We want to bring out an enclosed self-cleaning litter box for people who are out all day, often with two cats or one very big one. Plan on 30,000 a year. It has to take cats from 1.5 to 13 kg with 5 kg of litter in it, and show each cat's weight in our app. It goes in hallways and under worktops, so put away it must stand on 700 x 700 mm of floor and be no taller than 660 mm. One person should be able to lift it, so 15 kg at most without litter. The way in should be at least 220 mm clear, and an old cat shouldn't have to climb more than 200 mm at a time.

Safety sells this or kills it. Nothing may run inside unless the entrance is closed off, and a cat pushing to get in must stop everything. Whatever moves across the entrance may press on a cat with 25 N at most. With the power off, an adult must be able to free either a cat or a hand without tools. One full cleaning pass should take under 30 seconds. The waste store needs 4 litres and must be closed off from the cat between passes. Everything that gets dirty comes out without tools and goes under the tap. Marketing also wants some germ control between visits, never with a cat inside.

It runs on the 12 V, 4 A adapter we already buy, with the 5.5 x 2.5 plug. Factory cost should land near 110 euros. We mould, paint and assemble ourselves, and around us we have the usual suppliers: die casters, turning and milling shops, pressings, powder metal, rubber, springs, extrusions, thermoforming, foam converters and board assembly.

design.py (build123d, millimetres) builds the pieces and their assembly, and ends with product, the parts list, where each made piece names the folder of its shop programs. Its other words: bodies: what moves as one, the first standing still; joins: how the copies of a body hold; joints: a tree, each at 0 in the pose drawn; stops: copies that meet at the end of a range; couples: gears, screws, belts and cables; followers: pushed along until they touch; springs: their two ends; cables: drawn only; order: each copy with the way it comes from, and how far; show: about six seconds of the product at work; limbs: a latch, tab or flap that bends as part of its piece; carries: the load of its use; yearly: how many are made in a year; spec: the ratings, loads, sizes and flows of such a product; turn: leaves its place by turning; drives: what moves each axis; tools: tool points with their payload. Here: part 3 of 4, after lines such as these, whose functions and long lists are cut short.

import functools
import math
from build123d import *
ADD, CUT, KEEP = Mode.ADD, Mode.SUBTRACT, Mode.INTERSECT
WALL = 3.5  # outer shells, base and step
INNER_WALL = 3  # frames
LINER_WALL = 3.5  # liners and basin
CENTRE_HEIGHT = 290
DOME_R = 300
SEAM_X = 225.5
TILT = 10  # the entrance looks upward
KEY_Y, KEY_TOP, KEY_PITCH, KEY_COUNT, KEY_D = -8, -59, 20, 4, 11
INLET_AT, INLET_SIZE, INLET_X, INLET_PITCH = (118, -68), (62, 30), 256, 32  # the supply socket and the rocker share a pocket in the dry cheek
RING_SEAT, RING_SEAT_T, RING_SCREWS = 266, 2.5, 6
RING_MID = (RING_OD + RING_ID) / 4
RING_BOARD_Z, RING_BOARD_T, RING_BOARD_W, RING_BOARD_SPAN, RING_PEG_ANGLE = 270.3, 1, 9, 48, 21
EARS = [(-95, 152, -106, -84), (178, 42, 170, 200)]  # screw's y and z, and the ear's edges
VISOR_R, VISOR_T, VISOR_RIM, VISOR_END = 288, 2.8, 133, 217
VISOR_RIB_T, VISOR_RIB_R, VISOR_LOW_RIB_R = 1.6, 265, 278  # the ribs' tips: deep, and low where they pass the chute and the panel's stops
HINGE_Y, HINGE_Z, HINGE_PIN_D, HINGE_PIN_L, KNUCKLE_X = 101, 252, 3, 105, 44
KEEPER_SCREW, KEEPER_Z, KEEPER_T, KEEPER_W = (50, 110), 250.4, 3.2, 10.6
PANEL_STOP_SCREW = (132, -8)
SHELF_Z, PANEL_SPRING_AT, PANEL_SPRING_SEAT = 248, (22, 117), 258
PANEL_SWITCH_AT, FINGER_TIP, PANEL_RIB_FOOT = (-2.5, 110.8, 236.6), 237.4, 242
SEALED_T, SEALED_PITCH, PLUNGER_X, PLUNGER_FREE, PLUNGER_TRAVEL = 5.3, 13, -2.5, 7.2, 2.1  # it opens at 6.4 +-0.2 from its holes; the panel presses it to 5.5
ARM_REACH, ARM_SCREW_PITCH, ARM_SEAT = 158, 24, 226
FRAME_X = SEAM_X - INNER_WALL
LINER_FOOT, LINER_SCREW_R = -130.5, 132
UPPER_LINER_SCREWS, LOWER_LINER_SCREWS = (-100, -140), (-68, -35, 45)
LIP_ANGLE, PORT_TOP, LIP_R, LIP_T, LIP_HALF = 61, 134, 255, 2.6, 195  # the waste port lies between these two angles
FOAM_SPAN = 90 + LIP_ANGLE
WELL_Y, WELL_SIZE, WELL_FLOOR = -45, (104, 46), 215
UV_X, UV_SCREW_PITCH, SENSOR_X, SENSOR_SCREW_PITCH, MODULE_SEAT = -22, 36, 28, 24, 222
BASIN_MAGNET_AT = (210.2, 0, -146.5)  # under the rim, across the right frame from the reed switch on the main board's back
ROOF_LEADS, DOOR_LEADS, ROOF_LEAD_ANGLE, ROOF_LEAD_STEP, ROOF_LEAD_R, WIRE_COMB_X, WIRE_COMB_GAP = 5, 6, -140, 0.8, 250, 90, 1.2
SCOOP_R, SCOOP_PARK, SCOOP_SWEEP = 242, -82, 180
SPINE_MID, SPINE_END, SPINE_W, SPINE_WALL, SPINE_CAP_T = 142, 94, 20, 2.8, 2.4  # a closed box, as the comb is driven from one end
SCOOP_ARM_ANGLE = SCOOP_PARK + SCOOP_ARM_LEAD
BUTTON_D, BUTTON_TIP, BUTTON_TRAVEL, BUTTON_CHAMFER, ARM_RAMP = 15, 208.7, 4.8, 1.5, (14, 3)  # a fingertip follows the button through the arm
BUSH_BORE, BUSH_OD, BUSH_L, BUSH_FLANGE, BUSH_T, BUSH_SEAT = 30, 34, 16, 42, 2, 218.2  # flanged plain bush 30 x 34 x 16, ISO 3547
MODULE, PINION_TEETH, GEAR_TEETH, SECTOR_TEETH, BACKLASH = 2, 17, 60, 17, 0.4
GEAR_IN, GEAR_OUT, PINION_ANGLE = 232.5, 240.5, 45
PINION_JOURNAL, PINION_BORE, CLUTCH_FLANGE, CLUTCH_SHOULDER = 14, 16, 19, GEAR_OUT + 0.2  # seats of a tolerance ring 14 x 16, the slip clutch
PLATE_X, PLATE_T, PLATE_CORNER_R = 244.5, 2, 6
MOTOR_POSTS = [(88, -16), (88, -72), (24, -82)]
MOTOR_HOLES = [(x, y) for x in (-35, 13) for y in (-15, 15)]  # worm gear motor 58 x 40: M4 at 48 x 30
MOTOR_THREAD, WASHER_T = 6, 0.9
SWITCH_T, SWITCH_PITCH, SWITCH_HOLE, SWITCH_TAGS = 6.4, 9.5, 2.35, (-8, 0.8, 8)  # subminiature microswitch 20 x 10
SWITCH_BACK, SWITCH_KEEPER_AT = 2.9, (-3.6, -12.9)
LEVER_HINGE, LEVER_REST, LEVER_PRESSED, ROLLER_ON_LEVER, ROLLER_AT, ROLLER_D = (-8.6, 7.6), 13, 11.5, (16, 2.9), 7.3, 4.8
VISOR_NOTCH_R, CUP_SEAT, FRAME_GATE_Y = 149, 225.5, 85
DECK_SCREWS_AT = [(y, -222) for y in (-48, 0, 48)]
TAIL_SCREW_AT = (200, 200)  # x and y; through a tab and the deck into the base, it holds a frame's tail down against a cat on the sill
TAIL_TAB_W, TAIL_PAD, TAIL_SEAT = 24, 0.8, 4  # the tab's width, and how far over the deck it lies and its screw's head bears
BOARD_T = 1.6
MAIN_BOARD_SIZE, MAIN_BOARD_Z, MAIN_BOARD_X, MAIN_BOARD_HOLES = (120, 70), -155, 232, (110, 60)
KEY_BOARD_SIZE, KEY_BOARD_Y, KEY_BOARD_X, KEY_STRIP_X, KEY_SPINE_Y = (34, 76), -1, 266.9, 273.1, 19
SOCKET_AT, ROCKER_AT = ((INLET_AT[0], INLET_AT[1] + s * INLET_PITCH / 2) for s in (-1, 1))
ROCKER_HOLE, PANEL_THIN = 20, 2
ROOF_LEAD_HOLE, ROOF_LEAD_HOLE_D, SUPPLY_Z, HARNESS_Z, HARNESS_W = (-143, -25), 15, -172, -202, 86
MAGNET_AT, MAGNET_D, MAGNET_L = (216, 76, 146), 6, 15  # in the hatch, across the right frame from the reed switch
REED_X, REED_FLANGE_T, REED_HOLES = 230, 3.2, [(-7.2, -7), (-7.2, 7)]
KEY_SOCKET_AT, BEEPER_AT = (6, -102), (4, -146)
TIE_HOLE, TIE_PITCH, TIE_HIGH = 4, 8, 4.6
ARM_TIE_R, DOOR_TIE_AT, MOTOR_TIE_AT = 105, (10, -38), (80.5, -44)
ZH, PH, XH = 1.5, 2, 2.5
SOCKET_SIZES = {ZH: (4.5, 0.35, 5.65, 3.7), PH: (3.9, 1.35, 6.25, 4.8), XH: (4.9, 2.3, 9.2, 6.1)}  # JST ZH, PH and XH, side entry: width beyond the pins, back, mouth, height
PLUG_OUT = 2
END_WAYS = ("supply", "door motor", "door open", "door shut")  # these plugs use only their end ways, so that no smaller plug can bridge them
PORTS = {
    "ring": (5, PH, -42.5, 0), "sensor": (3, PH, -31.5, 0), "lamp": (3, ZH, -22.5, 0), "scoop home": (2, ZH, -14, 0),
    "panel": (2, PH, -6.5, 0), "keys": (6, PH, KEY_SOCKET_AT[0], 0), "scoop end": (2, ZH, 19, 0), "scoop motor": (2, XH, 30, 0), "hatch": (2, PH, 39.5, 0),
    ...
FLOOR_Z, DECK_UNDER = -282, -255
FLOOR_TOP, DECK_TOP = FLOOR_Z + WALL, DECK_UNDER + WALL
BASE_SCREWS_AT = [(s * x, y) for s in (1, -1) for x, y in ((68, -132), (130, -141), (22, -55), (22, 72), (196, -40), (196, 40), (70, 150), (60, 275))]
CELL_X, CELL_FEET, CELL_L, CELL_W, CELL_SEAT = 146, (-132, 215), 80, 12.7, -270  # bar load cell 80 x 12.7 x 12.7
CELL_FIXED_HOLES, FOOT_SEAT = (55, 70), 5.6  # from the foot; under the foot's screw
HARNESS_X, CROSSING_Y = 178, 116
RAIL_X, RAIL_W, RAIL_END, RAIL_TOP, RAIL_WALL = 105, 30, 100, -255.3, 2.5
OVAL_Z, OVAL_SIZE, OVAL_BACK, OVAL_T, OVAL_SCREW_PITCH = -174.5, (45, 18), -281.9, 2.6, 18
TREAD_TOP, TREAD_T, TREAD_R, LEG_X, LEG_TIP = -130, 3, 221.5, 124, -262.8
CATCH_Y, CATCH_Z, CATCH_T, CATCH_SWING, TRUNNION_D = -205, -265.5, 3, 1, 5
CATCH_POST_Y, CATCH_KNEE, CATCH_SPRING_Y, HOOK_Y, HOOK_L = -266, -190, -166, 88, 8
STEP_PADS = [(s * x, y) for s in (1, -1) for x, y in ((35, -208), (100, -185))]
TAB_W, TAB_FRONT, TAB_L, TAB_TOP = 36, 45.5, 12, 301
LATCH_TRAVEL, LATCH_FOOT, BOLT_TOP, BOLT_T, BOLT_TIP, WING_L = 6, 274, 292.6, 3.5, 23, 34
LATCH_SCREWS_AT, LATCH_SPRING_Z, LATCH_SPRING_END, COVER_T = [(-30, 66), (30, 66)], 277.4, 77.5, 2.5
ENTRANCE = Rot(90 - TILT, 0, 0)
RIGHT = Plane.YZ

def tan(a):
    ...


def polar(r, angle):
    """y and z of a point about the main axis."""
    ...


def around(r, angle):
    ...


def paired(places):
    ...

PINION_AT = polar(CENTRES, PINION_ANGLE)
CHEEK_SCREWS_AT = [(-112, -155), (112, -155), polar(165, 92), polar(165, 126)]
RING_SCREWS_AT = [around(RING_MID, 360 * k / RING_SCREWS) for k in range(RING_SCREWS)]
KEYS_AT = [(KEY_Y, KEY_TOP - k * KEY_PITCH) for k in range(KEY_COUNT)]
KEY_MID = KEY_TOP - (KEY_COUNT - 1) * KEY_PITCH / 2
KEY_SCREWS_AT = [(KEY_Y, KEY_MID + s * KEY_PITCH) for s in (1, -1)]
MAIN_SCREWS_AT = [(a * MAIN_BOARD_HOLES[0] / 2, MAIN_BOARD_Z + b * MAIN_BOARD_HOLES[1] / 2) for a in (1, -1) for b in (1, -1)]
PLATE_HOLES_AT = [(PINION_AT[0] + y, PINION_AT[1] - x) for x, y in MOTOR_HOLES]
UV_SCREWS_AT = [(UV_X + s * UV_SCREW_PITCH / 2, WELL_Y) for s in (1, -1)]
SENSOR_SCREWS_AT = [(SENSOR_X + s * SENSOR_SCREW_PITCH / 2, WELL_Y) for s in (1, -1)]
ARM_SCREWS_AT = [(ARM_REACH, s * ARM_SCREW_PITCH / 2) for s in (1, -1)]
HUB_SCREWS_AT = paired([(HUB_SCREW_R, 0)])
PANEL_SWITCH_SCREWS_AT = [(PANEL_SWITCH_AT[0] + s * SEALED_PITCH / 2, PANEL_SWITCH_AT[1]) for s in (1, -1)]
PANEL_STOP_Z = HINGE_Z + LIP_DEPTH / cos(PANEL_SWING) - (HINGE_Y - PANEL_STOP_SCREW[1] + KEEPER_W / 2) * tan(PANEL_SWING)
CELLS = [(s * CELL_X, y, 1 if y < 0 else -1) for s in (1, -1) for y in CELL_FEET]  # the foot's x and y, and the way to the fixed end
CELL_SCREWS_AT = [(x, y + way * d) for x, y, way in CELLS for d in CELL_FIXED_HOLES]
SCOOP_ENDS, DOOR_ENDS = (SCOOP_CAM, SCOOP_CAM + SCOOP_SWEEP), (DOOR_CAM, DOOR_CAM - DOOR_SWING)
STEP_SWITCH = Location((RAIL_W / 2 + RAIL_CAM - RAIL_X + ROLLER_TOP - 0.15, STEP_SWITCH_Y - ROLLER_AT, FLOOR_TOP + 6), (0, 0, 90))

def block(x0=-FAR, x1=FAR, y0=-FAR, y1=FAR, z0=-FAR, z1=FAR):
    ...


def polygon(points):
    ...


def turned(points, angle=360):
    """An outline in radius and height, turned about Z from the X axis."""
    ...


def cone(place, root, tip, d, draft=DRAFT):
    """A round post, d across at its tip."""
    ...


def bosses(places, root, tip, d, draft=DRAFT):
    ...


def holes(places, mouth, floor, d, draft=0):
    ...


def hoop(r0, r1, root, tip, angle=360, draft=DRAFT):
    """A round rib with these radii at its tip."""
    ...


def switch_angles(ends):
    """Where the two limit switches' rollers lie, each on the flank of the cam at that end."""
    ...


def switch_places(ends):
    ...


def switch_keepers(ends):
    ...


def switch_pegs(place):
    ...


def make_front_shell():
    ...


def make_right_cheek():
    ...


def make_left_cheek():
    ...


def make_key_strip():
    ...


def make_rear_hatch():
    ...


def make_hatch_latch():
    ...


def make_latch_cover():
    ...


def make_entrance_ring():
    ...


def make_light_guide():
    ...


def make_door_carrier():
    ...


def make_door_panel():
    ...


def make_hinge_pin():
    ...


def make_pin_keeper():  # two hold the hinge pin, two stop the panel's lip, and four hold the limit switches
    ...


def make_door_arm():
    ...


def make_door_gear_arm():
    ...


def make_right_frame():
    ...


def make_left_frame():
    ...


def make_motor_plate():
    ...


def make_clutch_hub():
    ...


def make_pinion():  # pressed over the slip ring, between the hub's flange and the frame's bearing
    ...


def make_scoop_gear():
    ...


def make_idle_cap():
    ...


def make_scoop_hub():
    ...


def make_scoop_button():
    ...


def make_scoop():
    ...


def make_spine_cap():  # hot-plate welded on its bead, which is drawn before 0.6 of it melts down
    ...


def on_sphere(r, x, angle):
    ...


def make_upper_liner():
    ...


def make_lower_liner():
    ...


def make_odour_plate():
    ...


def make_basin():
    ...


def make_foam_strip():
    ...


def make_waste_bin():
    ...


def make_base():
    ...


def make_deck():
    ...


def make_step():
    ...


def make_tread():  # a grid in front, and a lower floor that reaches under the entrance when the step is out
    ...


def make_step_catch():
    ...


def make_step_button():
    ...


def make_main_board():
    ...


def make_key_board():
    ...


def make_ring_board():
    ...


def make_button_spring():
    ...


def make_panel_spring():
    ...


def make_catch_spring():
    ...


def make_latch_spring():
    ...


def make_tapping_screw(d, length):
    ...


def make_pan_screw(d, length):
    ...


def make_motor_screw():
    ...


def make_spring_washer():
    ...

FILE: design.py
def make_cable_tie():
    """Drawn through two holes of a wall that stands on z = 0, round leads that run along Y."""
    half = TIE_PITCH / 2 - 1.5
    with BuildPart() as tie:
        add(block(-half - 1, half + 1, -1.25, 1.25, -1, TIE_HIGH + 1))
        add(block(half - 2, half + 3, -2.35, 2.35, TIE_HIGH, TIE_HIGH + 3.6))
        add(block(-half, half, z0=0, z1=TIE_HIGH), mode=CUT)
    return tie.part


def make_gear_motor():
    with BuildPart() as motor:
        with BuildSketch(), Locations((-11, 0)):
            RectangleRounded(58, 40, 3)
        extrude(amount=-33)
        bosses([(0, 0)], 0, 1, 13, 0)
        holes([(0, 0)], 1, -33, 8.1)
        holes(MOTOR_HOLES, 0, -MOTOR_THREAD, 4)
        add([RIGHT.location * cone((0, -16.5), a, b, d, 0) for a, b, d in ((-40, -92, 31.5), (-92, -94.4, 12.6))])
        with Locations((-96, 10.4, -16.5), (-96, -10.4, -16.5)):
            Box(8, 0.5, 2.8)
    return motor.part


def make_motor_shaft():
    with BuildPart() as shaft:
        bosses([(0, 0)], -33, 15, 8, 0)
        chamfer(shaft.edges().filter_by(GeomType.CIRCLE), 0.4)
        add(block(3, 5, z0=3), mode=CUT)
    return shaft.part


def make_bush():
    bore, out, end = BUSH_BORE / 2, BUSH_OD / 2, BUSH_T - BUSH_L
    with BuildPart() as bush:
        add(turned([(bore, end), (out - 0.4, end), (out, end + 0.7), (out, 0), (BUSH_FLANGE / 2, 0), (BUSH_FLANGE / 2, BUSH_T), (bore + 0.6, BUSH_T), (bore, BUSH_T - 0.6)]))
    return bush.part


def switch_tags(thick):
    add([block(x - 0.25, x + 0.25, -9.3, -SWITCH_BACK, thick / 2 - 1.6, thick / 2 + 1.6) for x in SWITCH_TAGS])


def make_limit_switch():
    with BuildPart() as case:
        add(block(-9.9, 9.9, -SWITCH_BACK, 7.3, 0, SWITCH_T))
        chamfer(case.edges().filter_by(Axis.Z), 0.4)
        holes(paired([(SWITCH_PITCH / 2, 0)]), 0, SWITCH_T, SWITCH_HOLE)
        add(block(-4.2, -1.05, 4.3, 8, 2.15, 4.25), mode=CUT)
        holes([LEVER_HINGE], 1.3, 5.1, 1.3)
        switch_tags(SWITCH_T)
    return case.part


def make_switch_lever():
    reach, high = ROLLER_ON_LEVER
    with BuildPart() as lever:
        with Locations(Location((*LEVER_HINGE, SWITCH_T / 2), (0, 0, LEVER_REST))):
            Cylinder(0.6, 3.6)
            with Locations((reach / 2, 0, 0)):
                Box(reach, 0.3, 3.6)
            with Locations((reach, high / 2 + 0.3, 1.65), (reach, high / 2 + 0.3, -1.65)):
                Box(2, high + 0.9, 0.3)
            with Locations((reach, high, 0)):
                Cylinder(ROLLER_D / 2, 3)
        add(Solid.make_cylinder(1, 2.6, Plane((-2.5, 6.3, SWITCH_T / 2), z_dir=(0, 1, 0))))
    return lever.part


def make_panel_switch():
    with BuildPart() as case:
        add(block(-9.25, 9.25, -SWITCH_BACK, 4.3, 0, SEALED_T))
        chamfer(case.edges().filter_by(Axis.Z), 0.4)
        holes(paired([(SEALED_PITCH / 2, 0)]), 0, SEALED_T, SWITCH_HOLE)
        add(Solid.make_cylinder(1.05, 5, Plane((PLUNGER_X, PLUNGER_FREE - 5 - PLUNGER_TRAVEL, SEALED_T / 2), z_dir=(0, 1, 0))), mode=CUT)
        switch_tags(SEALED_T)
    return case.part


def make_switch_plunger():
    with BuildPart() as plunger:
        add(Solid.make_cylinder(1, 5, Plane((PLUNGER_X, PLUNGER_FREE - 5, SEALED_T / 2), z_dir=(0, 1, 0))))
        fillet(plunger.edges().group_by(Axis.Y)[-1], 0.8)
    return plunger.part


def make_reed_switch():
    with BuildPart() as reed:
        add([block(-3.2, 3.2, -11.5, 11.5, 0, 5.9), block(-10.7, 0, -11.5, 11.5, 0, REED_FLANGE_T)])
        holes(REED_HOLES, 0, REED_FLANGE_T, 3.2)
    return reed.part


def make_basin_switch():
    """A reed switch on the back of the main board."""
    with BuildPart() as reed:
        add(block(-1.5, 1.5, -10, 10, -3, 0))
    return reed.part


def make_magnet():
    with BuildPart() as magnet:
        Cylinder(MAGNET_D / 2, MAGNET_L)
    return magnet.part


def make_slip_ring():
    with BuildPart() as ring:
        add(hoop(PINION_JOURNAL / 2 - 0.02, PINION_BORE / 2 + 0.02, GEAR_IN + 0.2, CLUTCH_SHOULDER, 360, 0))
    return ring.part


def make_load_cell():
    with BuildPart() as cell:
        add(block(-CELL_W / 2, CELL_W / 2, -5, CELL_L - 5, 0, CELL_W))
        add([RIGHT.location * cone((y, CELL_W / 2), -CELL_W, CELL_W, 10, 0) for y in (31, 39)], mode=CUT)
        holes([(0, 0), (0, 15)], 0, CELL_W, 5)
        holes([(0, y) for y in CELL_FIXED_HOLES], 0, CELL_W, 4)
    return cell.part


def make_foot():
    with BuildPart() as foot:
        add(turned([(2.65, 0), (12.5, 0), (10.7, -18.1), (8.8, -20), (5.5, -20), (5.5, -FOOT_SEAT), (2.65, -FOOT_SEAT)]))
    return foot.part


def make_step_pad():
    with BuildPart() as pad:
        add(turned([(0, 0), (10, 0), (9.2, -3.5), (7.7, -5), (0, -5)]))
    return pad.part


def make_uv_lamp():
    with BuildPart() as lamp:
        with BuildSketch():
            SlotOverall(UV_SCREW_PITCH + 10, 28)
        extrude(amount=1.6)
        bosses([(0, 0)], 0, WELL_FLOOR - LINER_WALL - MODULE_SEAT, 24, 0)
        add(block(-4, 4, -9, -4, 1.6, 6))
        holes(paired([(UV_SCREW_PITCH / 2, 0)]), 0, 1.6, 3.2)
    return lamp.part


def make_presence_sensor():
    with BuildPart() as sensor:
        with BuildSketch():
            RectangleRounded(SENSOR_SCREW_PITCH + 8, 20, 2)
        extrude(amount=1.6)
        bosses([(0, 0)], 0, -17, 13, 0)
        fillet(sensor.edges().group_by(Axis.Z)[0], 6)
        add(block(-4, 4, -9, -4, 1.6, 6))
        holes(paired([(SENSOR_SCREW_PITCH / 2, 0)]), 0, 1.6, 3.2)
    return sensor.part


def make_connector(ways, pitch):
    """A board socket with its keyed plug, which points along +Y."""
    more, back, mouth, high = SOCKET_SIZES[pitch]
    half = ((ways - 1) * pitch + more) / 2
    with BuildPart() as connector:
        add(block(-half, half, -back, mouth, 0, high))
        add(block(0.6 - half, half - 0.6, mouth, mouth + PLUG_OUT, 0.6, high - 0.6))
        add(block(-0.6, 0.6, mouth - 3, mouth + PLUG_OUT, high - 0.6, high + 0.4))
    return connector.part


def make_upright_connector(ways):
    half = ((ways - 1) * PH + SOCKET_SIZES[PH][0]) / 2
    with BuildPart() as connector:
        add(block(-half, half, -2.8, 1.7, 0, 6))
        add(block(0.6 - half, half - 0.6, -2.2, 1.1, 6, 6 + PLUG_OUT))
    return connector.part


def make_key_switch():
    with BuildPart() as case:
        add(block(-3, 3, -3, 3, 0, 3.5))
        holes([(0, 0)], 3.5, 2, 3.6)
    return case.part


def make_key_stem():
    with BuildPart() as stem:
        bosses([(0, 0)], 2.3, 4.3, 3.5, 0)
    return stem.part


def make_socket():
    with BuildPart() as socket:
        bosses([(0, 0)], 0, -14, 12, 0)
        add(block(y0=-5.5, y1=5.5), mode=KEEP)
        bosses([(0, 0)], 0, 2, 13.8, 0)
        holes([(0, 0)], 2, -8, 6.3)
        bosses([(0, 0)], -8, 1, 2.45, 0)
        add([block(-1.1, 1.1, y - 0.2, y + 0.2, -18.5, -14) for y in (-4, 0, 4)])
    return socket.part


def make_socket_nut():
    with BuildPart() as nut:
        with BuildSketch(Plane.XY.offset(-PANEL_THIN)):
            RegularPolygon(7, 6, major_radius=False, rotation=30)
            Circle(6.02, mode=CUT)
        extrude(amount=-4.3)
    return nut.part


def make_power_switch():
    with BuildPart() as body:
        bosses([(0, 0)], 0, 2, ROCKER_HOLE + 3, 0)
        fillet(body.edges().group_by(Axis.Z)[-1], 1)
        bosses([(0, 0)], 0, -14, ROCKER_HOLE - 0.3, 0)
        wing = [(-1.2, -PANEL_THIN), (0, -PANEL_THIN), (0.6, -PANEL_THIN - 0.4), (-0.4, -13), (-1.2, -13)]
        add([Solid.extrude(polygon([(s * (ROCKER_HOLE / 2 + x), -2.5, z) for x, z in wing]), (0, 5, 0)) for s in (1, -1)])  # sprung wings
        Sphere(8.5, mode=CUT)
        add([block(-2.4, 2.4, y - 0.4, y + 0.4, -22, -14) for y in (-3.5, 3.5)])
    return body.part


def make_power_rocker():
    with BuildPart() as rocker, Locations(Rot(10, 0, 0)):
        Sphere(8.3)
        with Locations((0, 0, -4)):
            Box(18, 18, 6, align=(Align.CENTER, Align.CENTER, Align.MAX), mode=CUT)
        for side, align in ((1, Align.MIN), (-1, Align.MAX)):
            with Locations(Location((0, 0, 1.8), (side * 10, 0, 0))):
                Box(18, 18, 12, align=(Align.CENTER, align, Align.MIN), mode=CUT)
    return rocker.part


# Places

CENTRE = Pos(0, 0, CENTRE_HEIGHT)
PORTAL = CENTRE * ENTRANCE
SCOOP = CENTRE * Rot(SCOOP_PARK - 90, 0, 0)
UPWARD = Rot(180, 0, 0)
SIDES = (1, -1)  # right, left
DOOR_ANGLE = -90 - TILT
RATIO = GEAR_TEETH / PINION_TEETH


def side(s, angle=90, at=(0, 0), x=0, out=1):
    """A plane across the main axis on side s, with its X toward that angle and its Z outward (or inward)."""
    return CENTRE * Plane((s * x, *at), x_dir=(0, *polar(1, angle)), z_dir=(s * out, 0, 0)).location


def meshed(gear_tooth):
    """The angle of a pinion's tooth that meshes with a gear's tooth at this angle."""
    return PINION_ANGLE + 180 - (gear_tooth + 180 / GEAR_TEETH - PINION_ANGLE) * RATIO


def pressed(degrees):
    return Pos(*LEVER_HINGE) * Rot(0, 0, -degrees) * Pos(*LEVER_HINGE).inverse()


def port_place(name):
    """A socket's row of pins on the main board."""
    _, pitch, along, edge = PORTS[name]
    inset = SOCKET_SIZES[pitch][2] + 0.25
    wide, high = MAIN_BOARD_SIZE
    spot = {0: (along, high / 2 - inset), 180: (along, inset - high / 2), -90: (wide / 2 - inset, along)}[edge]
    return Location((*spot, BOARD_T), (0, 0, edge))


def ports(ways, pitch):
    return [name for name, port in PORTS.items() if port[:2] == (ways, pitch)]


PINION_TURNS = [(1, meshed(SCOOP_ARM_ANGLE)), (-1, meshed(DOOR_ANGLE + 180))]
MOTOR_FACE = PLATE_X + PLATE_T
SWITCH_NAMES = ["scoop home", "scoop end", "door shut", "door open", "step out"]
SWITCHES = [side(1) * Pos(0, 0, x) * place for x, ends in ((SEAM_X, SCOOP_ENDS), (-SEAM_X - SWITCH_T, DOOR_ENDS)) for place in switch_places(ends)] + [CENTRE * STEP_SWITCH]
SWITCH_PRESS = [LEVER_PRESSED, 0, LEVER_PRESSED, 0, 0]
PANEL_SWITCH = PORTAL * Location(PANEL_SWITCH_AT, (0, 0, 180))
CELL_PLACES = [CENTRE * Location((x, y, CELL_SEAT), (0, 0, 90 - 90 * way)) for x, y, way in CELLS]
MAIN_BOARD = side(1, at=(0, MAIN_BOARD_Z), x=MAIN_BOARD_X)
KEY_BOARD = side(1, at=(KEY_BOARD_Y, KEY_MID), x=KEY_BOARD_X)
SOCKET, ROCKER = side(1, at=SOCKET_AT, x=INLET_X), side(1, at=ROCKER_AT, x=INLET_X)
REED = side(1, at=MAGNET_AT[1:], x=REED_X)
SWITCH_KEEPERS = [side(s, a - 90 * s, p, SEAM_X + SWITCH_T + KEEPER_T) for s, ends in zip(SIDES, (SCOOP_ENDS, DOOR_ENDS)) for a, p in zip(switch_angles(ends), switch_keepers(ends))]
KEY_SOCKET = side(1, 0, KEY_SOCKET_AT, KEY_BOARD_X, -1)
TIES = [side(s, at=p, x=PLATE_X) for s, p in ((1, MOTOR_TIE_AT), (-1, MOTOR_TIE_AT), (1, DOOR_TIE_AT))]
TIES += [side(1, DOOR_ANGLE + 90, polar(ARM_TIE_R, DOOR_ANGLE), GEAR_IN - 3.5)]
UV_LAMP, SENSOR = (CENTRE * Pos(x, WELL_Y, MODULE_SEAT) for x in (UV_X, SENSOR_X))

if __name__ == "__main__":
    screw_35, screw_29, short_29, screw_22 = make_tapping_screw(3.5, 13), make_tapping_screw(2.9, 13), make_tapping_screw(2.9, 9.5), make_tapping_screw(2.2, 13)
    motor_screw, washer, foot_screw, cell_screw = make_motor_screw(), make_spring_washer(), make_pan_screw(5, 16), make_pan_screw(4, 12)
    long_29, tie, panel_spring = make_tapping_screw(2.9, 16), make_cable_tie(), make_panel_spring()
    cell, foot, pad, bush, foam, keeper = make_load_cell(), make_foot(), make_step_pad(), make_bush(), make_foam_strip(), make_pin_keeper()
    motor, shaft, plate, pinion = make_gear_motor(), make_motor_shaft(), make_motor_plate(), make_pinion()
    hub, button, button_spring = make_scoop_hub(), make_scoop_button(), make_button_spring()
    switch, lever, clutch_hub, slip_ring = make_limit_switch(), make_switch_lever(), make_clutch_hub(), make_slip_ring()
    assembly = Compound(children=[
        CENTRE * make_base(),  # Base-1
        CENTRE * make_deck(),  # Deck-1
        *[CENTRE * Pos(*p, DECK_TOP) * screw_35 for p in BASE_SCREWS_AT],  # Base screw
        *[place * cell for place in CELL_PLACES],  # Load cell
        *[CENTRE * Pos(*p, CELL_SEAT - WALL) * UPWARD * cell_screw for p in CELL_SCREWS_AT],  # Cell screw
        *[place * foot for place in CELL_PLACES],  # Foot
        *[place * Pos(0, 0, -FOOT_SEAT) * UPWARD * foot_screw for place in CELL_PLACES],  # Foot screw
        side(1) * make_right_frame(),  # Right frame-1
        side(-1, -90) * make_left_frame(),  # Left frame-1
        *[side(s, at=p, x=FRAME_X - INNER_WALL, out=-1) * screw_35 for s in SIDES for p in DECK_SCREWS_AT],  # Frame screw
        *[CENTRE * Pos(*p, DECK_TOP + TAIL_SEAT) * make_tapping_screw(3.5, 16) for p in paired([TAIL_SCREW_AT])],  # Tail screw
        *[side(s, x=BUSH_SEAT, out=-1) * bush for s in SIDES],  # Bush
        *[place * switch for place in SWITCHES],  # Limit switch
        *[place * pressed(a) * lever for place, a in zip(SWITCHES, SWITCH_PRESS)],  # Switch lever
        *[place * keeper for place in SWITCH_KEEPERS],  # Switch keeper
        *[place * short_29 for place in SWITCH_KEEPERS],  # Limit switch screw
        REED * make_reed_switch(),  # Hatch switch-1
        *[REED * Pos(*p, REED_FLANGE_T) * short_29 for p in REED_HOLES],  # Hatch switch screw
        *[CENTRE * Pos(*p, STEP_SWITCH.position.Z + SWITCH_T) * screw_22 for p in switch_pegs(STEP_SWITCH)],  # Step switch screw
        SOCKET * make_socket(),  # Supply socket-1
        SOCKET * make_socket_nut(),  # Socket nut-1
        ROCKER * make_power_switch(),  # Power switch-1
        ROCKER * make_power_rocker(),  # Power rocker-1
        MAIN_BOARD * make_main_board(),  # Main board-1
        *[side(1, at=p, x=MAIN_BOARD_X + BOARD_T) * short_29 for p in MAIN_SCREWS_AT],  # Board screw
        MAIN_BOARD * port_place("scoop motor") * make_connector(2, XH),  # Scoop motor connector-1
        MAIN_BOARD * port_place("door motor") * make_connector(3, XH),  # Door motor connector-1
        MAIN_BOARD * port_place("supply") * make_connector(4, XH),  # Supply connector-1
        MAIN_BOARD * port_place("ring") * make_connector(5, PH),  # Ring connector-1
        MAIN_BOARD * port_place("door open") * make_connector(4, ZH),  # Door open connector-1
        MAIN_BOARD * port_place("door shut") * make_connector(5, ZH),  # Door shut connector-1
        *[MAIN_BOARD * port_place(name) * make_connector(2, PH) for name in ports(2, PH)],  # Two-way connector
        *[MAIN_BOARD * port_place(name) * make_connector(4, PH) for name in ports(4, PH)],  # Four-way connector
        MAIN_BOARD * port_place("sensor") * make_connector(3, PH),  # Sensor connector-1
        MAIN_BOARD * port_place("keys") * make_connector(6, PH),  # Key connector-1
        *[MAIN_BOARD * port_place(name) * make_connector(2, ZH) for name in ports(2, ZH)],  # Position connector
        MAIN_BOARD * port_place("lamp") * make_connector(3, ZH),  # Lamp connector-1
        MAIN_BOARD * Pos(BASIN_MAGNET_AT[1], BASIN_MAGNET_AT[2] - MAIN_BOARD_Z) * make_basin_switch(),  # Basin switch-1
        CENTRE * make_upper_liner(),  # Upper liner-1
        CENTRE * make_lower_liner(),  # Lower liner-1
        *[side(s, at=polar(LINER_SCREW_R, a), x=SEAM_X) * screw_35 for s in SIDES for a in UPPER_LINER_SCREWS],  # Upper liner screw
        *[side(s, at=polar(LINER_SCREW_R, a), x=SEAM_X) * screw_35 for s in SIDES for a in LOWER_LINER_SCREWS],  # Lower liner screw
        UV_LAMP * make_uv_lamp(),  # UV lamp-1
        SENSOR * make_presence_sensor(),  # Presence sensor-1
        *[CENTRE * Pos(*p, MODULE_SEAT + BOARD_T) * short_29 for p in UV_SCREWS_AT + SENSOR_SCREWS_AT],  # Module screw
        SCOOP * make_scoop(),  # Scoop-1
        SCOOP * make_spine_cap(),  # Spine cap-1
        *[side(s, SCOOP_ARM_ANGLE) * hub for s in SIDES],  # Scoop hub
        *[side(s, SCOOP_ARM_ANGLE) * button for s in SIDES],  # Scoop button
        *[side(s, x=BUTTON_TIP + 2) * button_spring for s in SIDES],  # Button spring
        side(1, SCOOP_ARM_ANGLE) * make_scoop_gear(),  # Scoop gear-1
        side(-1, SCOOP_ARM_ANGLE) * make_idle_cap(),  # Idle cap-1
        *[side(s, SCOOP_ARM_ANGLE) * Pos(*p, GEAR_OUT) * screw_29 for s in SIDES for p in HUB_SCREWS_AT],  # Hub screw
        *[side(1, x=x) * plate for x in (PLATE_X, -MOTOR_FACE)],  # Motor plate
        *[side(s, 0, PINION_AT, MOTOR_FACE, -1) * motor for s in SIDES],  # Gear motor
        *[side(s, a, PINION_AT, MOTOR_FACE, -1) * shaft for s, a in PINION_TURNS],  # Motor shaft
        *[side(s, a, PINION_AT) * pinion for s, a in PINION_TURNS],  # Pinion
        *[side(s, a, PINION_AT) * clutch_hub for s, a in PINION_TURNS],  # Clutch hub
        side(1, at=PINION_AT) * slip_ring,  # Scoop slip ring-1
        side(-1, at=PINION_AT) * slip_ring,  # Door slip ring-1
        *[side(s, at=p, x=PLATE_X, out=-1) * washer for s in SIDES for p in PLATE_HOLES_AT],  # Motor washer
        *[side(s, at=p, x=PLATE_X - WASHER_T, out=-1) * motor_screw for s in SIDES for p in PLATE_HOLES_AT],  # Motor screw
        *[side(s, at=p, x=MOTOR_FACE) * screw_35 for s in SIDES for p in MOTOR_POSTS],  # Plate screw
        side(1, DOOR_ANGLE) * make_door_arm(),  # Door arm-1
        side(-1, DOOR_ANGLE) * make_door_gear_arm(),  # Door gear arm-1
        *[side(s, DOOR_ANGLE) * Pos(*p, ARM_SEAT + 2.5) * screw_29 for s in SIDES for p in ARM_SCREWS_AT],  # Arm screw
        *[place * tie for place in TIES],  # Cable tie
        PORTAL * make_door_carrier(),  # Door carrier-1
        PORTAL * make_door_panel(),  # Door panel-1
        PORTAL * Pos(0, HINGE_Y, HINGE_Z) * Rot(0, 90, 0) * make_hinge_pin(),  # Hinge pin-1
        *[PORTAL * Pos(*p, KEEPER_Z) * keeper for p in paired([KEEPER_SCREW])],  # Pin keeper
        *[PORTAL * Pos(*p, KEEPER_Z - KEEPER_T) * UPWARD * short_29 for p in paired([KEEPER_SCREW])],  # Keeper screw
        *[PORTAL * Location((x, y, PANEL_STOP_Z), (0, 0, -90 if x > 0 else 90)) * keeper for x, y in paired([PANEL_STOP_SCREW])],  # Panel stop
        *[PORTAL * Pos(*p, PANEL_STOP_Z - KEEPER_T) * UPWARD * screw_29 for p in paired([PANEL_STOP_SCREW])],  # Stop screw
        *[PORTAL * Pos(*p, SHELF_Z) * panel_spring for p in paired([PANEL_SPRING_AT])],  # Panel spring
        PANEL_SWITCH * make_panel_switch(),  # Panel switch-1
        PANEL_SWITCH * make_switch_plunger(),  # Switch plunger-1
        *[PORTAL * Pos(*p, PANEL_SWITCH_AT[2]) * UPWARD * screw_22 for p in PANEL_SWITCH_SCREWS_AT],  # Switch screw
        PORTAL * make_front_shell(),  # Front shell-1
        *[PORTAL * Pos(s * SEAM_X, y, z) * Rot(0, s * 90, 0) * screw_35 for s in SIDES for y, z, *_ in EARS],  # Ear screw
        PORTAL * make_entrance_ring(),  # Entrance ring-1
        PORTAL * make_light_guide(),  # Light guide-1
        PORTAL * Pos(0, 0, RING_BOARD_Z + RING_BOARD_T) * Rot(0, 180, 0) * make_ring_board(),  # Ring board-1
        *[PORTAL * Pos(*p, RING_SEAT - RING_SEAT_T) * UPWARD * short_29 for p in RING_SCREWS_AT],  # Ring screw
        side(1) * make_right_cheek(),  # Right cheek-1
        side(-1, -90) * make_left_cheek(),  # Left cheek-1
        *[side(s, at=p, x=CUP_SEAT + 0.3, out=-1) * screw_35 for s in SIDES for p in CHEEK_SCREWS_AT],  # Cheek screw
        side(1) * make_key_strip(),  # Key strip-1
        KEY_BOARD * make_key_board(),  # Key board-1
        KEY_SOCKET * make_upright_connector(6),  # Key board connector-1
        *[side(1, at=p, x=KEY_BOARD_X + BOARD_T) * make_key_switch() for p in KEYS_AT],  # Key switch
        *[side(1, at=p, x=KEY_BOARD_X + BOARD_T) * make_key_stem() for p in KEYS_AT],  # Key stem
        *[side(1, at=p, x=KEY_BOARD_X, out=-1) * long_29 for p in KEY_SCREWS_AT],  # Key screw
        CENTRE * make_odour_plate(),  # Odour plate-1
        CENTRE * make_basin(),  # Basin-1
        CENTRE * Pos(*BASIN_MAGNET_AT) * make_magnet(),  # Basin magnet-1
        *[side(s, LIP_ANGLE - FOAM_SPAN / 2, x=FRAME_X, out=-1) * foam for s in SIDES],  # Foam strip
        CENTRE * make_waste_bin(),  # Waste bin-1
        CENTRE * make_step(),  # Step-1
        CENTRE * make_tread(),  # Tread-1
        *[CENTRE * Pos(*p, LEG_TIP - 2.7) * UPWARD * screw_35 for p in paired([(LEG_X, CATCH_Y)])],  # Tread screw
        CENTRE * make_step_catch(),  # Step catch-1
        CENTRE * Pos(0, CATCH_SPRING_Y, FLOOR_TOP) * make_catch_spring(),  # Catch spring-1
        CENTRE * Pos(0, OVAL_BACK, OVAL_Z) * Rot(90, 0, 0) * make_step_button(),  # Step button-1
        *[CENTRE * Pos(x, CATCH_POST_Y + 3.15, OVAL_Z) * Rot(-90, 0, 0) * short_29 for x, _ in paired([(OVAL_SCREW_PITCH / 2, 0)])],  # Button screw
        *[CENTRE * Pos(*p, FLOOR_Z) * pad for p in STEP_PADS],  # Step pad
        CENTRE * make_rear_hatch(),  # Rear hatch-1
        CENTRE * Pos(*MAGNET_AT) * make_magnet(),  # Hatch magnet-1
        CENTRE * make_hatch_latch(),  # Hatch latch-1
        CENTRE * Pos(0, TAB_FRONT + TAB_L, LATCH_SPRING_Z) * Rot(-90, 0, 0) * make_latch_spring(),  # Latch spring-1
        CENTRE * make_latch_cover(),  # Latch cover-1
        *[CENTRE * Pos(*p, LATCH_FOOT - 0.2 - COVER_T) * UPWARD * short_29 for p in LATCH_SCREWS_AT],  # Cover screw
    ])


def at(place, *point):
    """A point of a placed piece, in the product's frame."""
    return [round(v, 3) for v in (place * Pos(*point)).position]


def way(place, *direction):
    return [round(v, 5) for v in (place * Pos(*direction)).position - place.position]


def copies(name, first, last=None):
    return [f"{name}-{k}" for k in (range(first, last + 1) if last else range(1, first + 1))]


def put(what, come_from=None, travel=30):
    return {"put": what if isinstance(what, list) else [what]} | ({"from": come_from, "travel": travel} if come_from else {})


def tied(k):
    return {"put": [f"Cable tie-{k}"], "in_place": "tied"}


def made(name, material, finish):
    return {name: {"folder": name.lower().replace(" ", "_"), "material": material, "finish": finish}}


def bought(name, title, material, finish, grams, **more):
    return {name: {"bought": title, "material": material, "finish": finish, "grams": grams, **more}}


def thread(d, pitch, x, y, start, end, male=False):
    return {"male": male, "d": d, "pitch": pitch, "from": [x, y, start], "to": [x, y, end]}


def hinge(name, on, where, axis, span=None, **more):
    return {"name": name, "type": "hinge", "on": on, "moves": name, "at": where, "axis": axis} | ({"range": span} if span else {}) | more


def slide(name, on, where, axis, span, **more):
    return hinge(name, on, where, axis, span, **more) | {"type": "slide"}


EAST, WEST, BACK, FRONT, UP, DOWN = [1, 0, 0], [-1, 0, 0], [0, 1, 0], [0, -1, 0], [0, 0, 1], [0, 0, -1]
OUT, IN = way(PORTAL, 0, 0, 1), way(PORTAL, 0, 0, -1)
WHITE, GREY, DARK, NATURAL = "white plastic", "light grey plastic", "dark grey plastic", "#ece8dc plastic"
MOTOR = "worm gear motor 58 x 40, 12 V, 10 rpm, 3.5 N m at 1.2 A, 0.25 A unloaded, holds 7 N m, shaft 8"
ROLLER_SWITCH, PLUNGER_SWITCH = "microswitch with roller lever 20 x 10, 5 A", "sealed long-travel microswitch 18.5 x 5.3, plunger stroke 2.1, 2 A"
TACT_SWITCH = "tactile switch 6 x 6 x 4.3, 50 mA"
ROCKER_SWITCH, DC_SOCKET = "round rocker switch, hole 20, on-off, 6 A 250 V", "DC barrel socket 5.5 x 2.5, panel M12, 5 A"
MOULDED = [
    ("ABS", WHITE, ["Front shell", "Right cheek", "Left cheek", "Rear hatch", "Hatch latch", "Latch cover", "Entrance ring", "Door carrier", "Pin keeper", "Key strip"]),
    ("ABS", WHITE, ["Right frame", "Left frame", "Base", "Deck", "Step", "Tread", "Step button"]),
    ("ABS", "silver paint", ["Door panel"]),
    ("PC", "clear", ["Light guide"]),
    ("PP", DARK, ["Upper liner", "Lower liner", "Odour plate"]),
    ("PP", GREY, ["Basin", "Waste bin"]),
    ("PP-GF30", GREY, ["Scoop", "Spine cap"]),
    ("PA6-GF30", NATURAL, ["Scoop gear", "Idle cap", "Door arm", "Door gear arm"]),
    ("PA6-GF30", DARK, ["Scoop hub"]),
    ("acetal (POM)", NATURAL, ["Scoop button", "Step catch"]),
]
SCREWS = {
    "TAPPING 3.5x16": ["Tail screw"],
    "TAPPING 3.5x13": ["Base screw", "Frame screw", "Upper liner screw", "Lower liner screw", "Plate screw", "Ear screw", "Cheek screw", "Tread screw"],
    "TAPPING 2.9x16": ["Key screw"],
    "TAPPING 2.9x13": ["Hub screw", "Arm screw", "Stop screw"],
    "TAPPING 2.9x9.5": ["Board screw", "Module screw", "Keeper screw", "Ring screw", "Button screw", "Cover screw", "Limit switch screw", "Hatch switch screw"],
    "TAPPING 2.2x13": ["Switch screw", "Step switch screw"],
    "ISO7380 M4x8": ["Motor screw"],
    "ISO7045 M4x12": ["Cell screw"],
    "ISO7045 M5x16": ["Foot screw"],
}
PIECES = [
    *[made(name, material, finish) for material, finish, names in MOULDED for name in names],
    *[made(name, "stainless steel 304", "stainless steel") for name in ("Hinge pin", "Button spring", "Panel spring", "Catch spring", "Latch spring")],
    *[made(name, "FR4", "green") for name in ("Main board", "Key board", "Ring board")],
    *[{name: {"folder": "pin_keeper", "material": "ABS", "finish": WHITE}} for name in ("Panel stop", "Switch keeper")],
    *[made(name, "sintered steel", "blackened steel") for name in ("Pinion", "Clutch hub")],
    made("Motor plate", "galvanised steel DX51D", "zinc steel"),
    made("Foam strip", "foam", "red foam"),
    *[{name: {"bought": title}} for title, names in SCREWS.items() for name in names],
    bought("Gear motor", MOTOR, "steel", "zinc steel", 390, threads=[thread(4, 0.7, x, y, 0, -MOTOR_THREAD) for x, y in MOTOR_HOLES]),
    bought("Motor shaft", MOTOR, "steel", "steel", 19),
    bought("Bush", "flanged plain bush 30 x 34 x 16, flange 42, plastic", "acetal (POM)", DARK, 5.7),
    bought("Limit switch", ROLLER_SWITCH, "PBT-GF30", "black plastic", 1.6),
    bought("Switch lever", ROLLER_SWITCH, "stainless steel 304", "stainless steel", 0.25),
    bought("Panel switch", PLUNGER_SWITCH, "PBT-GF30", "black plastic", 1.6),
    bought("Switch plunger", PLUNGER_SWITCH, "acetal (POM)", "red plastic", 0.02),
    bought("Hatch switch", "reed switch 23 x 14 x 6, flange mount, normally open, 0.5 A", "PBT-GF30", "black plastic", 2.5),
    bought("Hatch magnet", "neodymium rod magnet 6 x 15, N35", "steel", "nickel", 3.2),
    bought("Basin switch", "moulded reed switch 20 x 3 x 3, surface mount, normally open, closes by 2 mT, opens by 0.5 mT", "PBT-GF30", "black plastic", 0.3),
    bought("Basin magnet", "neodymium rod magnet 6 x 15, N35", "steel", "nickel", 3.2),
    bought("Scoop slip ring", "tolerance ring 14 x 16 x 8, slips at 5.5 N m", "stainless spring steel 301", "stainless steel", 0.9),

    bought("Door slip ring", "tolerance ring 14 x 16 x 8, light, slips at 1.6 N m", "stainless spring steel 301", "stainless steel", 0.5),
    bought("Load cell", "bar load cell 80 x 12.7 x 12.7, 20 kg", "aluminium 6061-T6", "aluminium", 29, threads=[thread(5, 0.8, 0, y, 0, CELL_W) for y in (0, 15)] + [thread(4, 0.7, 0, y, 0, CELL_W) for y in CELL_FIXED_HOLES]),
    bought("Foot", "rubber foot 25 x 20, screw hole M5, 14 kg", "rubber", "grey rubber", 9.5),
    bought("Step pad", "self-adhesive rubber foot 20 x 5, 6 kg", "rubber", "grey rubber", 1.5),
    bought("UV lamp", "UV-C LED module 12 V 1 W, quartz window 24", "aluminium 6061-T6", "aluminium", 9),
    bought("Presence sensor", "PIR sensor module 3.3 V, lens 13", "HDPE", WHITE, 4),
    bought("Supply socket", DC_SOCKET, "brass C360", "black plastic", 5, threads=[thread(12, 1, 0, 0, -14, 0, True)]),
    bought("Socket nut", "panel nut M12 x 1", "brass C360", "nickel", 2, threads=[thread(12, 1, 0, 0, -PANEL_THIN, -PANEL_THIN - 4.3)]),
    bought("Scoop motor connector", "JST XH side-entry socket and plug, 2 ways, 3 A", "PA6", WHITE, 0.7),
    bought("Door motor connector", "JST XH side-entry socket and plug, 3 ways, 3 A", "PA6", WHITE, 0.9),
    bought("Supply connector", "JST XH side-entry socket and plug, 4 ways, 3 A", "PA6", WHITE, 1.1),  # the widest of its kind, so that the supply fits no motor's socket
    bought("Ring connector", "JST PH side-entry socket and plug, 5 ways", "PA6", WHITE, 0.55),  # the way beside its 12 V is empty
    bought("Door open connector", "JST ZH side-entry socket and plug, 4 ways", "PA6", WHITE, 0.3),
    bought("Door shut connector", "JST ZH side-entry socket and plug, 5 ways", "PA6", WHITE, 0.4),
    bought("Two-way connector", "JST PH side-entry socket and plug, 2 ways", "PA6", WHITE, 0.3),
    bought("Position connector", "JST ZH side-entry socket and plug, 2 ways", "PA6", WHITE, 0.2),  # the scoop's and the step's switches can bridge no socket of an interlock
    bought("Lamp connector", "JST ZH side-entry socket and plug, 3 ways", "PA6", WHITE, 0.3),  # the middle way is empty, so that no switch's plug can bridge its 12 V
    bought("Sensor connector", "JST PH side-entry socket and plug, 3 ways", "PA6", WHITE, 0.4),
    bought("Four-way connector", "JST PH side-entry socket and plug, 4 ways", "PA6", WHITE, 0.5),
    bought("Key connector", "JST PH side-entry socket and plug, 6 ways", "PA6", WHITE, 0.6),
    bought("Key board connector", "JST PH top-entry socket and plug, 6 ways", "PA6", WHITE, 0.6),
    bought("Key switch", TACT_SWITCH, "PA6", "black plastic", 0.2),
    bought("Key stem", TACT_SWITCH, "PA6", "black plastic", 0.02),
    bought("Power switch", ROCKER_SWITCH, "PA6", "black plastic", 4.1),
    bought("Power rocker", ROCKER_SWITCH, "PC", "black plastic", 1.6),
    bought("Motor washer", "spring lock washer M4, DIN 127 B, 4.1 x 7.6 x 0.9", "steel", "zinc steel", 0.2),
    bought("Cable tie", "cable tie 2.5 x 100, nylon, 80 N", "PA6", WHITE, 0.3, flexible=True),
]
AXLE, COMB_MID = at(CENTRE, 0, 0, 0), (SPINE_MID + SCOOP_R) / 2
CONNECTORS = [*copies("Two-way connector", 2), *copies("Four-way connector", 4), *copies("Position connector", 3)]
CONNECTORS += [f"{name} connector-1" for name in ("Scoop motor", "Door motor", "Supply", "Ring", "Door open", "Door shut", "Sensor", "Key", "Lamp")]
SLIP_RINGS = ["Scoop slip ring-1", "Door slip ring-1"]
KEY_NAMES = [f"key {k}" for k in range(1, KEY_COUNT + 1)]
KEY_ROOT, KEY_SWING = KEY_SPINE_Y - 5, 1.4

# Cable ways, as corners about the dome's centre
THIN, THICK, SHEATHED, FLAT = 1.1, 1.6, 2.4, 1  # signal wire, motor wire, round cable, ribbon
PLUG_X, UNDER_DECK, CELL_LEAD_Z, ON_PLATE = MAIN_BOARD_X + BOARD_T + 2.4, DECK_UNDER - 5, CELL_SEAT + 9, MOTOR_FACE + 1
LANES = {"step out": 0, "front left cell": 1, "rear left cell": 2}
BEHIND_TAGS, LOOP_FRONT, LOOP_REAR = SEAM_X + 2.5, -115, 156
PAIR = ((-1, "black plastic"), (1, "red plastic"))


def spot(place, *point):
    return (CENTRE.inverse() * place * Pos(*point)).position


def lead(d, finish, corners, on_door=0):
    """A cable whose corners are rounded; so many of the first move with the door."""
    p = [Vector(*corner) for corner in corners]
    heads = [(b - a).normalized() for a, b in zip(p, p[1:])]
    marks = [(0, p[0], heads[0])]
    for k in range(1, len(p) - 1):
        room = min((p[k] - p[j]).length * (0.95 if j in (0, len(p) - 1) else 0.48) for j in (k - 1, k + 1))
        setback = min(room, max(3.4 * d * tan(heads[k - 1].get_angle(heads[k]) / 2), 2 * d))
        marks += [(k, p[k] - heads[k - 1] * setback, heads[k - 1]), (k, p[k] + heads[k] * setback, heads[k])]
    marks.append((len(p), p[-1], heads[-1]))
    return {"d": d, "finish": finish, "through": [["door" if k < on_door else "housing", at(CENTRE, *point), way(CENTRE, *head)] for k, point, head in marks]}


def plug(name, e=0, out=0):
    """Where a wire leaves a plug of the main board, or so far beyond; e is -1 or 1 for the two wires of a pair."""
    ways, pitch, _, edge = PORTS[name]
    e *= ways - 1 if name in END_WAYS else 1
    return spot(MAIN_BOARD * port_place(name), e * pitch / 2 * (-1 if edge else 1), SOCKET_SIZES[pitch][2] + PLUG_OUT + out, 2.4)


def tag(place, k, out=0):
    return spot(place, SWITCH_TAGS[k], -9.3 - out, SWITCH_T / 2)


def to_base(name, e=0):
    """From a plug through the right frame and the deck."""
    start = plug(name, e)
    return [start, (PLUG_X, start.Y, HARNESS_Z), (HARNESS_X, start.Y, HARNESS_Z), (HARNESS_X, start.Y, UNDER_DECK)]


def lane(name, e=0):
    """A lead's distance from the middle, and where it crosses behind the step's rails."""
    offset = 3.4 * LANES[name] + 0.85 * e
    return RAIL_X + 20 + offset, CROSSING_Y - 9 + offset


def to_crossing(name, e=0):
    x, y = lane(name, e)
    return [*to_base(name, e), (x, plug(name, e).Y, UNDER_DECK), (x, y, UNDER_DECK)]


def from_motor(s, e):
    """From a motor's terminal, over its end and down through the tie behind it."""
    x, y, z = s * (MOTOR_FACE + 16.5), PINION_AT[0] + 10.4 * e, PINION_AT[1] + 100
    rear, top = MOTOR_TIE_AT[0] - 0.9 * e, z + 10 - 2 * e
    return [(x, y, z), (x, y, top), (x, rear, top), (x, rear, 10), (s * ON_PLATE, rear, -28), (s * ON_PLATE, rear, -94 + e), (s * (PLUG_X + e), plug("scoop motor", e).Y, -106 + 1.2 * e)]


def cell_end(k):
    x, y, toward = CELLS[k]
    return [(x, y + toward * (CELL_L + 3), CELL_LEAD_Z + 1), (x, y + toward * (CELL_L - 5), CELL_LEAD_Z)]


def off_roof(s, k):
    """The k-th wire of the roof, down the liner's end on side s and out through that frame."""
    end, (row, n) = 200 + 0.9 * k, divmod(k, DOOR_LEADS)
    hole = (ROOF_LEAD_HOLE[0] + 1.4 * (n - 2.5), ROOF_LEAD_HOLE[1] + 3 * row + 1.5)
    return [*[on_sphere(ROOF_LEAD_R, s * end, a) for a in (-130, -120, -110, -100, -90)], (s * (end + 6), *hole), (s * (PLUG_X + 2 * row), *hole)]


def on_roof(k, start):
    """Through the combs, from that distance off the middle to the right."""
    return [on_sphere(ROOF_LEAD_R, x, ROOF_LEAD_ANGLE - ROOF_LEAD_STEP * k) for x in range(start, 186, 10)]


def roof_lead(name, module, e, k):
    """The k-th wire from the roof's well: forward from under the odour plate, over the liner and through the right frame."""
    start, n = spot(module, e, -6.5, 6), (k + 3) % ROOF_LEADS  # its place at the plugs
    forward = [on_sphere(ROOF_LEAD_R, start.X, a) for a in (-165, -158, -151, -146)]
    return [start, start + (0, 0, 8), *forward, *on_roof(k, math.ceil(start.X / 10) * 10 + 15), *off_roof(1, k), (PLUG_X, -90 + n, -104 + 1.2 * n), plug(name, e, 11 + 1.4 * n), plug(name, e)]


def over_roof(name, e):
    """From the door's side to the main board: through both frames and over the upper liner, all in the open before the shells go on."""
    n = 2 * ["door motor", "door open", "door shut"].index(name) + (e > 0)
    k, x, y, z = -1 - n, PLUG_X - 2, -64 - 1.4 * n, HARNESS_Z - 1.4 * n
    return [*off_roof(-1, k)[::-1], *on_roof(k, -185), *off_roof(1, k), (x, y - 24, -125), (x, y, -160), (x, y, z), (PLUG_X, plug(name, e).Y, z), plug(name, e)]


def ring_lead():
    """From the ring, taped to the shell clear of the visor, into the right cheek."""
    r = DOME_R - WALL - FLAT
    inside = [spot(PORTAL, x, y, z) for x, y, z in ((0, RING_MID, RING_BOARD_Z), (0, RING_MID, RING_SEAT - 5.2), (22, RING_MID + 4, RING_SEAT - 7))]
    return [*inside, *[on_sphere(r, x, -128) for x in (55, 90, 122, 152, 180, 204, 222)], *[(PLUG_X, *polar(174, a)) for a in (-122, -100, -78, -56)], (PLUG_X, -88, -110), plug("ring", 0, 8), plug("ring")]


def panel_lead(e):
    """From the door's switch along the visor's ribs to the tie on its arm, and in a free loop over the pivot to the tie on the motor plate."""
    k, rim = (2, 0)[e > 0], VISOR_RIM + 2 - 0.7 * e
    over_ribs = [*[around(rim, a) for a in (75, 52, 30)], *[(x, y - 0.7 * e) for x, y in ((145, 25), (175, 0), (197, 0))]]
    visor = [tag(PANEL_SWITCH, k), tag(PANEL_SWITCH, k, 4.5), tag(PANEL_SWITCH * Pos(0, 0, -10), k, 4.5)]
    visor += [*[spot(PORTAL, x, y, math.sqrt((VISOR_RIB_R - 1.5) ** 2 - x**2 - y**2)) for x, y in over_ribs], spot(PORTAL, 205, -0.7 * e, ARM_REACH)]
    arm = [spot(PORTAL, x, -0.7 * e, z) for x, z in ((PLUG_X, ARM_REACH), (PLUG_X, 140), (GEAR_IN + 0.05, ARM_TIE_R + 15), (GEAR_IN + 0.05, ARM_TIE_R - 15), (ON_PLATE + 2, 70), (ON_PLATE + 2, 20))]
    y, z = DOOR_TIE_AT[0] + 0.7 * e, DOOR_TIE_AT[1]
    loop = [(ON_PLATE + 2 + 0.7 * e, y + 4, -6), (ON_PLATE, y, z + 12), (ON_PLATE, y, z - 10), (ON_PLATE, plug("panel", e).Y, -74), plug("panel", e, 14), plug("panel", e)]
    return visor + arm + loop, len(visor + arm)


def key_wire(e):
    """With a loop, so that the cheek can stand 250 off while it is plugged."""
    start, end = spot(KEY_SOCKET, -e * PH / 2, 0, 6 + PLUG_OUT), plug("keys", e)
    out, back, z = start.X - 6, PLUG_X + 7, start.Z
    return [start, (out, start.Y, z), (out, LOOP_FRONT, z), (back, LOOP_FRONT, z), (back, end.Y, z), (PLUG_X, end.Y, z - 6), end]


def supply_wire(e, start):
    """From the cheek's socket or rocker, with a loop like the keys' lead."""
    end, x, y = plug("supply", e), PLUG_X + e, INLET_AT[0] + 22
    loop = [(x, y, -32), (x, y, -6), (x, LOOP_REAR, -6), (x, LOOP_REAR, -88), (x, 86, -134), (PLUG_X, 80 - e, end.Z)]
    return [start, (BEHIND_TAGS, start.Y, start.Z), (BEHIND_TAGS + 1 + e, y, start.Z), *loop, end]


def wires(e):
    """One wire of each pair, with its size."""
    k, cross_y, left = int(e > 0), lane("step out", e)[1], 2 - PLUG_X
    step, reed = tag(SWITCHES[4], k), spot(REED, 0.7 * e, -11.5, 3)
    return [
        (THICK, [*from_motor(1, e), plug("scoop motor", e)]),
        (THIN, [tag(SWITCHES[0], k), tag(SWITCHES[0], k, 15 - 3 * e), plug("scoop home", e, 26 + e), plug("scoop home", e)]),
        (THIN, [tag(SWITCHES[1], k), tag(SWITCHES[1], k, 15 + 3 * e), (229, 79 + e, 30), (229, 79 + e, -96 - e), plug("scoop end", e, 20 - e), plug("scoop end", e)]),
        (THIN, [reed, reed - (0, 0, 20), (234, 79 + e, 30), (234, 79 + e, -100 - e), plug("hatch", e, 9 - e), plug("hatch", e)]),
        (THIN, [*from_motor(-1, e), (left, -70, -100 + e), *over_roof("door motor", e)]),
        (THIN, [tag(SWITCHES[2], k), tag(SWITCHES[2], k, 17 + 2 * e), (left + 2, -70, -88 - e), *over_roof("door shut", e)]),
        (THIN, [tag(SWITCHES[3], k), tag(SWITCHES[3], k, 16), *over_roof("door open", e)]),
        (THIN, [*to_crossing("step out", e), (-52 - e, cross_y, UNDER_DECK), (-52 - e, -20, UNDER_DECK), (-52 - e, step.Y, step.Z), step]),
    ]


CABLES = [
    lead(THICK, "black plastic", supply_wire(-1, spot(SOCKET, 0, -4, -18.5))),
    lead(THICK, "red plastic", supply_wire(1, spot(ROCKER, 0, 3.5, -22))),
    lead(THICK, "red plastic", [spot(SOCKET, 0, 4, -18.5), spot(SOCKET, 0, 4, BEHIND_TAGS - INLET_X), spot(ROCKER, 0, -3.5, BEHIND_TAGS - INLET_X), spot(ROCKER, 0, -3.5, -22)]),
    *[lead(d, finish, corners) for e, finish in PAIR for d, corners in wires(e)],
    *[lead(THIN, finish, *panel_lead(e)) for e, finish in PAIR],
    lead(SHEATHED, "grey plastic", [*to_base("front right cell"), (CELL_X, plug("front right cell").Y, UNDER_DECK), cell_end(0)[1]]),
    lead(SHEATHED, "grey plastic", [*to_base("rear right cell"), (CELL_X, plug("rear right cell").Y, UNDER_DECK), (CELL_X, CROSSING_Y, UNDER_DECK), *cell_end(1)]),
    lead(SHEATHED, "grey plastic", [*to_crossing("front left cell"), *[(-lane("front left cell")[0], y, UNDER_DECK) for y in (lane("front left cell")[1], -20)], *cell_end(2)]),
    lead(SHEATHED, "grey plastic", [*to_crossing("rear left cell"), (-CELL_X, lane("rear left cell")[1], UNDER_DECK), cell_end(3)[1]]),
    *[lead(THIN, finish, roof_lead("lamp", UV_LAMP, 2 * e, k)) for k, (e, finish) in enumerate(PAIR)],
    *[lead(THIN, f"{colour} plastic", roof_lead("sensor", SENSOR, 2 * k - 6, k)) for k, colour in enumerate(("black", "yellow", "red"), 2)],
    lead(FLAT, "grey plastic", ring_lead()),
    *[lead(THIN, "grey plastic", key_wire(e)) for e in range(-5, 6, 2)],
]

product = {
    "name": "Self-cleaning cat litter box",
    "yearly": 30000,
    "pieces": {name: entry for piece in PIECES for name, entry in piece.items()},
    "bodies": {
        "housing": ["Base-1"],
        "scoop": ["Scoop-1", "Spine cap-1", "Scoop gear-1", "Idle cap-1", *copies("Scoop hub", 2), *copies("Hub screw", 4), *copies("Button spring", 2)],
        "right button": ["Scoop button-1"],
        "left button": ["Scoop button-2"],
        "scoop pinion": ["Pinion-1", "Scoop slip ring-1", "Clutch hub-1", "Motor shaft-1"],
        "door pinion": ["Pinion-2", "Door slip ring-1", "Clutch hub-2", "Motor shaft-2"],
        "door": ["Door carrier-1", "Door arm-1", "Door gear arm-1", "Hinge pin-1", "Panel switch-1", "Cable tie-4", *copies("Arm screw", 4),
                 *[copy for name in ("Panel spring", "Pin keeper", "Keeper screw", "Panel stop", "Stop screw", "Switch screw") for copy in copies(name, 2)]],
        "panel": ["Door panel-1"],
        "plunger": ["Switch plunger-1"],
        "odour plate": ["Odour plate-1"],
        "step": ["Step-1", "Tread-1", "Catch spring-1", *copies("Tread screw", 2), *copies("Step pad", len(STEP_PADS))],
        "catch": ["Step catch-1", "Step button-1", *copies("Button screw", 2)],
        "hatch": ["Rear hatch-1", "Hatch magnet-1", "Latch cover-1", "Latch spring-1", *copies("Cover screw", 2)],
        "latch": ["Hatch latch-1"],
        "rocker": ["Power rocker-1"],
        **{f"{name} stem": [f"Key stem-{k}"] for k, name in enumerate(KEY_NAMES, 1)},
        **{name: [f"Switch lever-{k}"] for k, name in enumerate(SWITCH_NAMES, 1)},
    },
    "joins": [
        ["Bush-1", "Right frame-1", "press"], ["Bush-2", "Left frame-1", "press"],
        *[[ring, f"{seat}-{k}", "press"] for k, ring in enumerate(SLIP_RINGS, 1) for seat in ("Clutch hub", "Pinion")],
        ["Foam strip-1", "Right frame-1", "glue"], ["Foam strip-2", "Left frame-1", "glue"], ["Hatch magnet-1", "Rear hatch-1", "glue"],
        ["Spine cap-1", "Scoop-1", "weld"],
        *[[tie, wall, "tie"] for tie, wall in zip(copies("Cable tie", 4), ["Motor plate-1", "Motor plate-2", "Motor plate-1", "Door arm-1"])],
        *[[pad, "Step-1", "glue"] for pad in copies("Step pad", len(STEP_PADS))],
        *[[connector, "Main board-1", "solder"] for connector in CONNECTORS],
        *[[part, "Key board-1", "solder"] for part in ["Key board connector-1", *copies("Key switch", KEY_COUNT)]],
        ["Power switch-1", "Right cheek-1", "snap"], ["Basin-1", "Deck-1", "rests"], ["Basin magnet-1", "Basin-1", "press"], ["Basin switch-1", "Main board-1", "solder"], ["Waste bin-1", "Deck-1", "rests"],
    ],
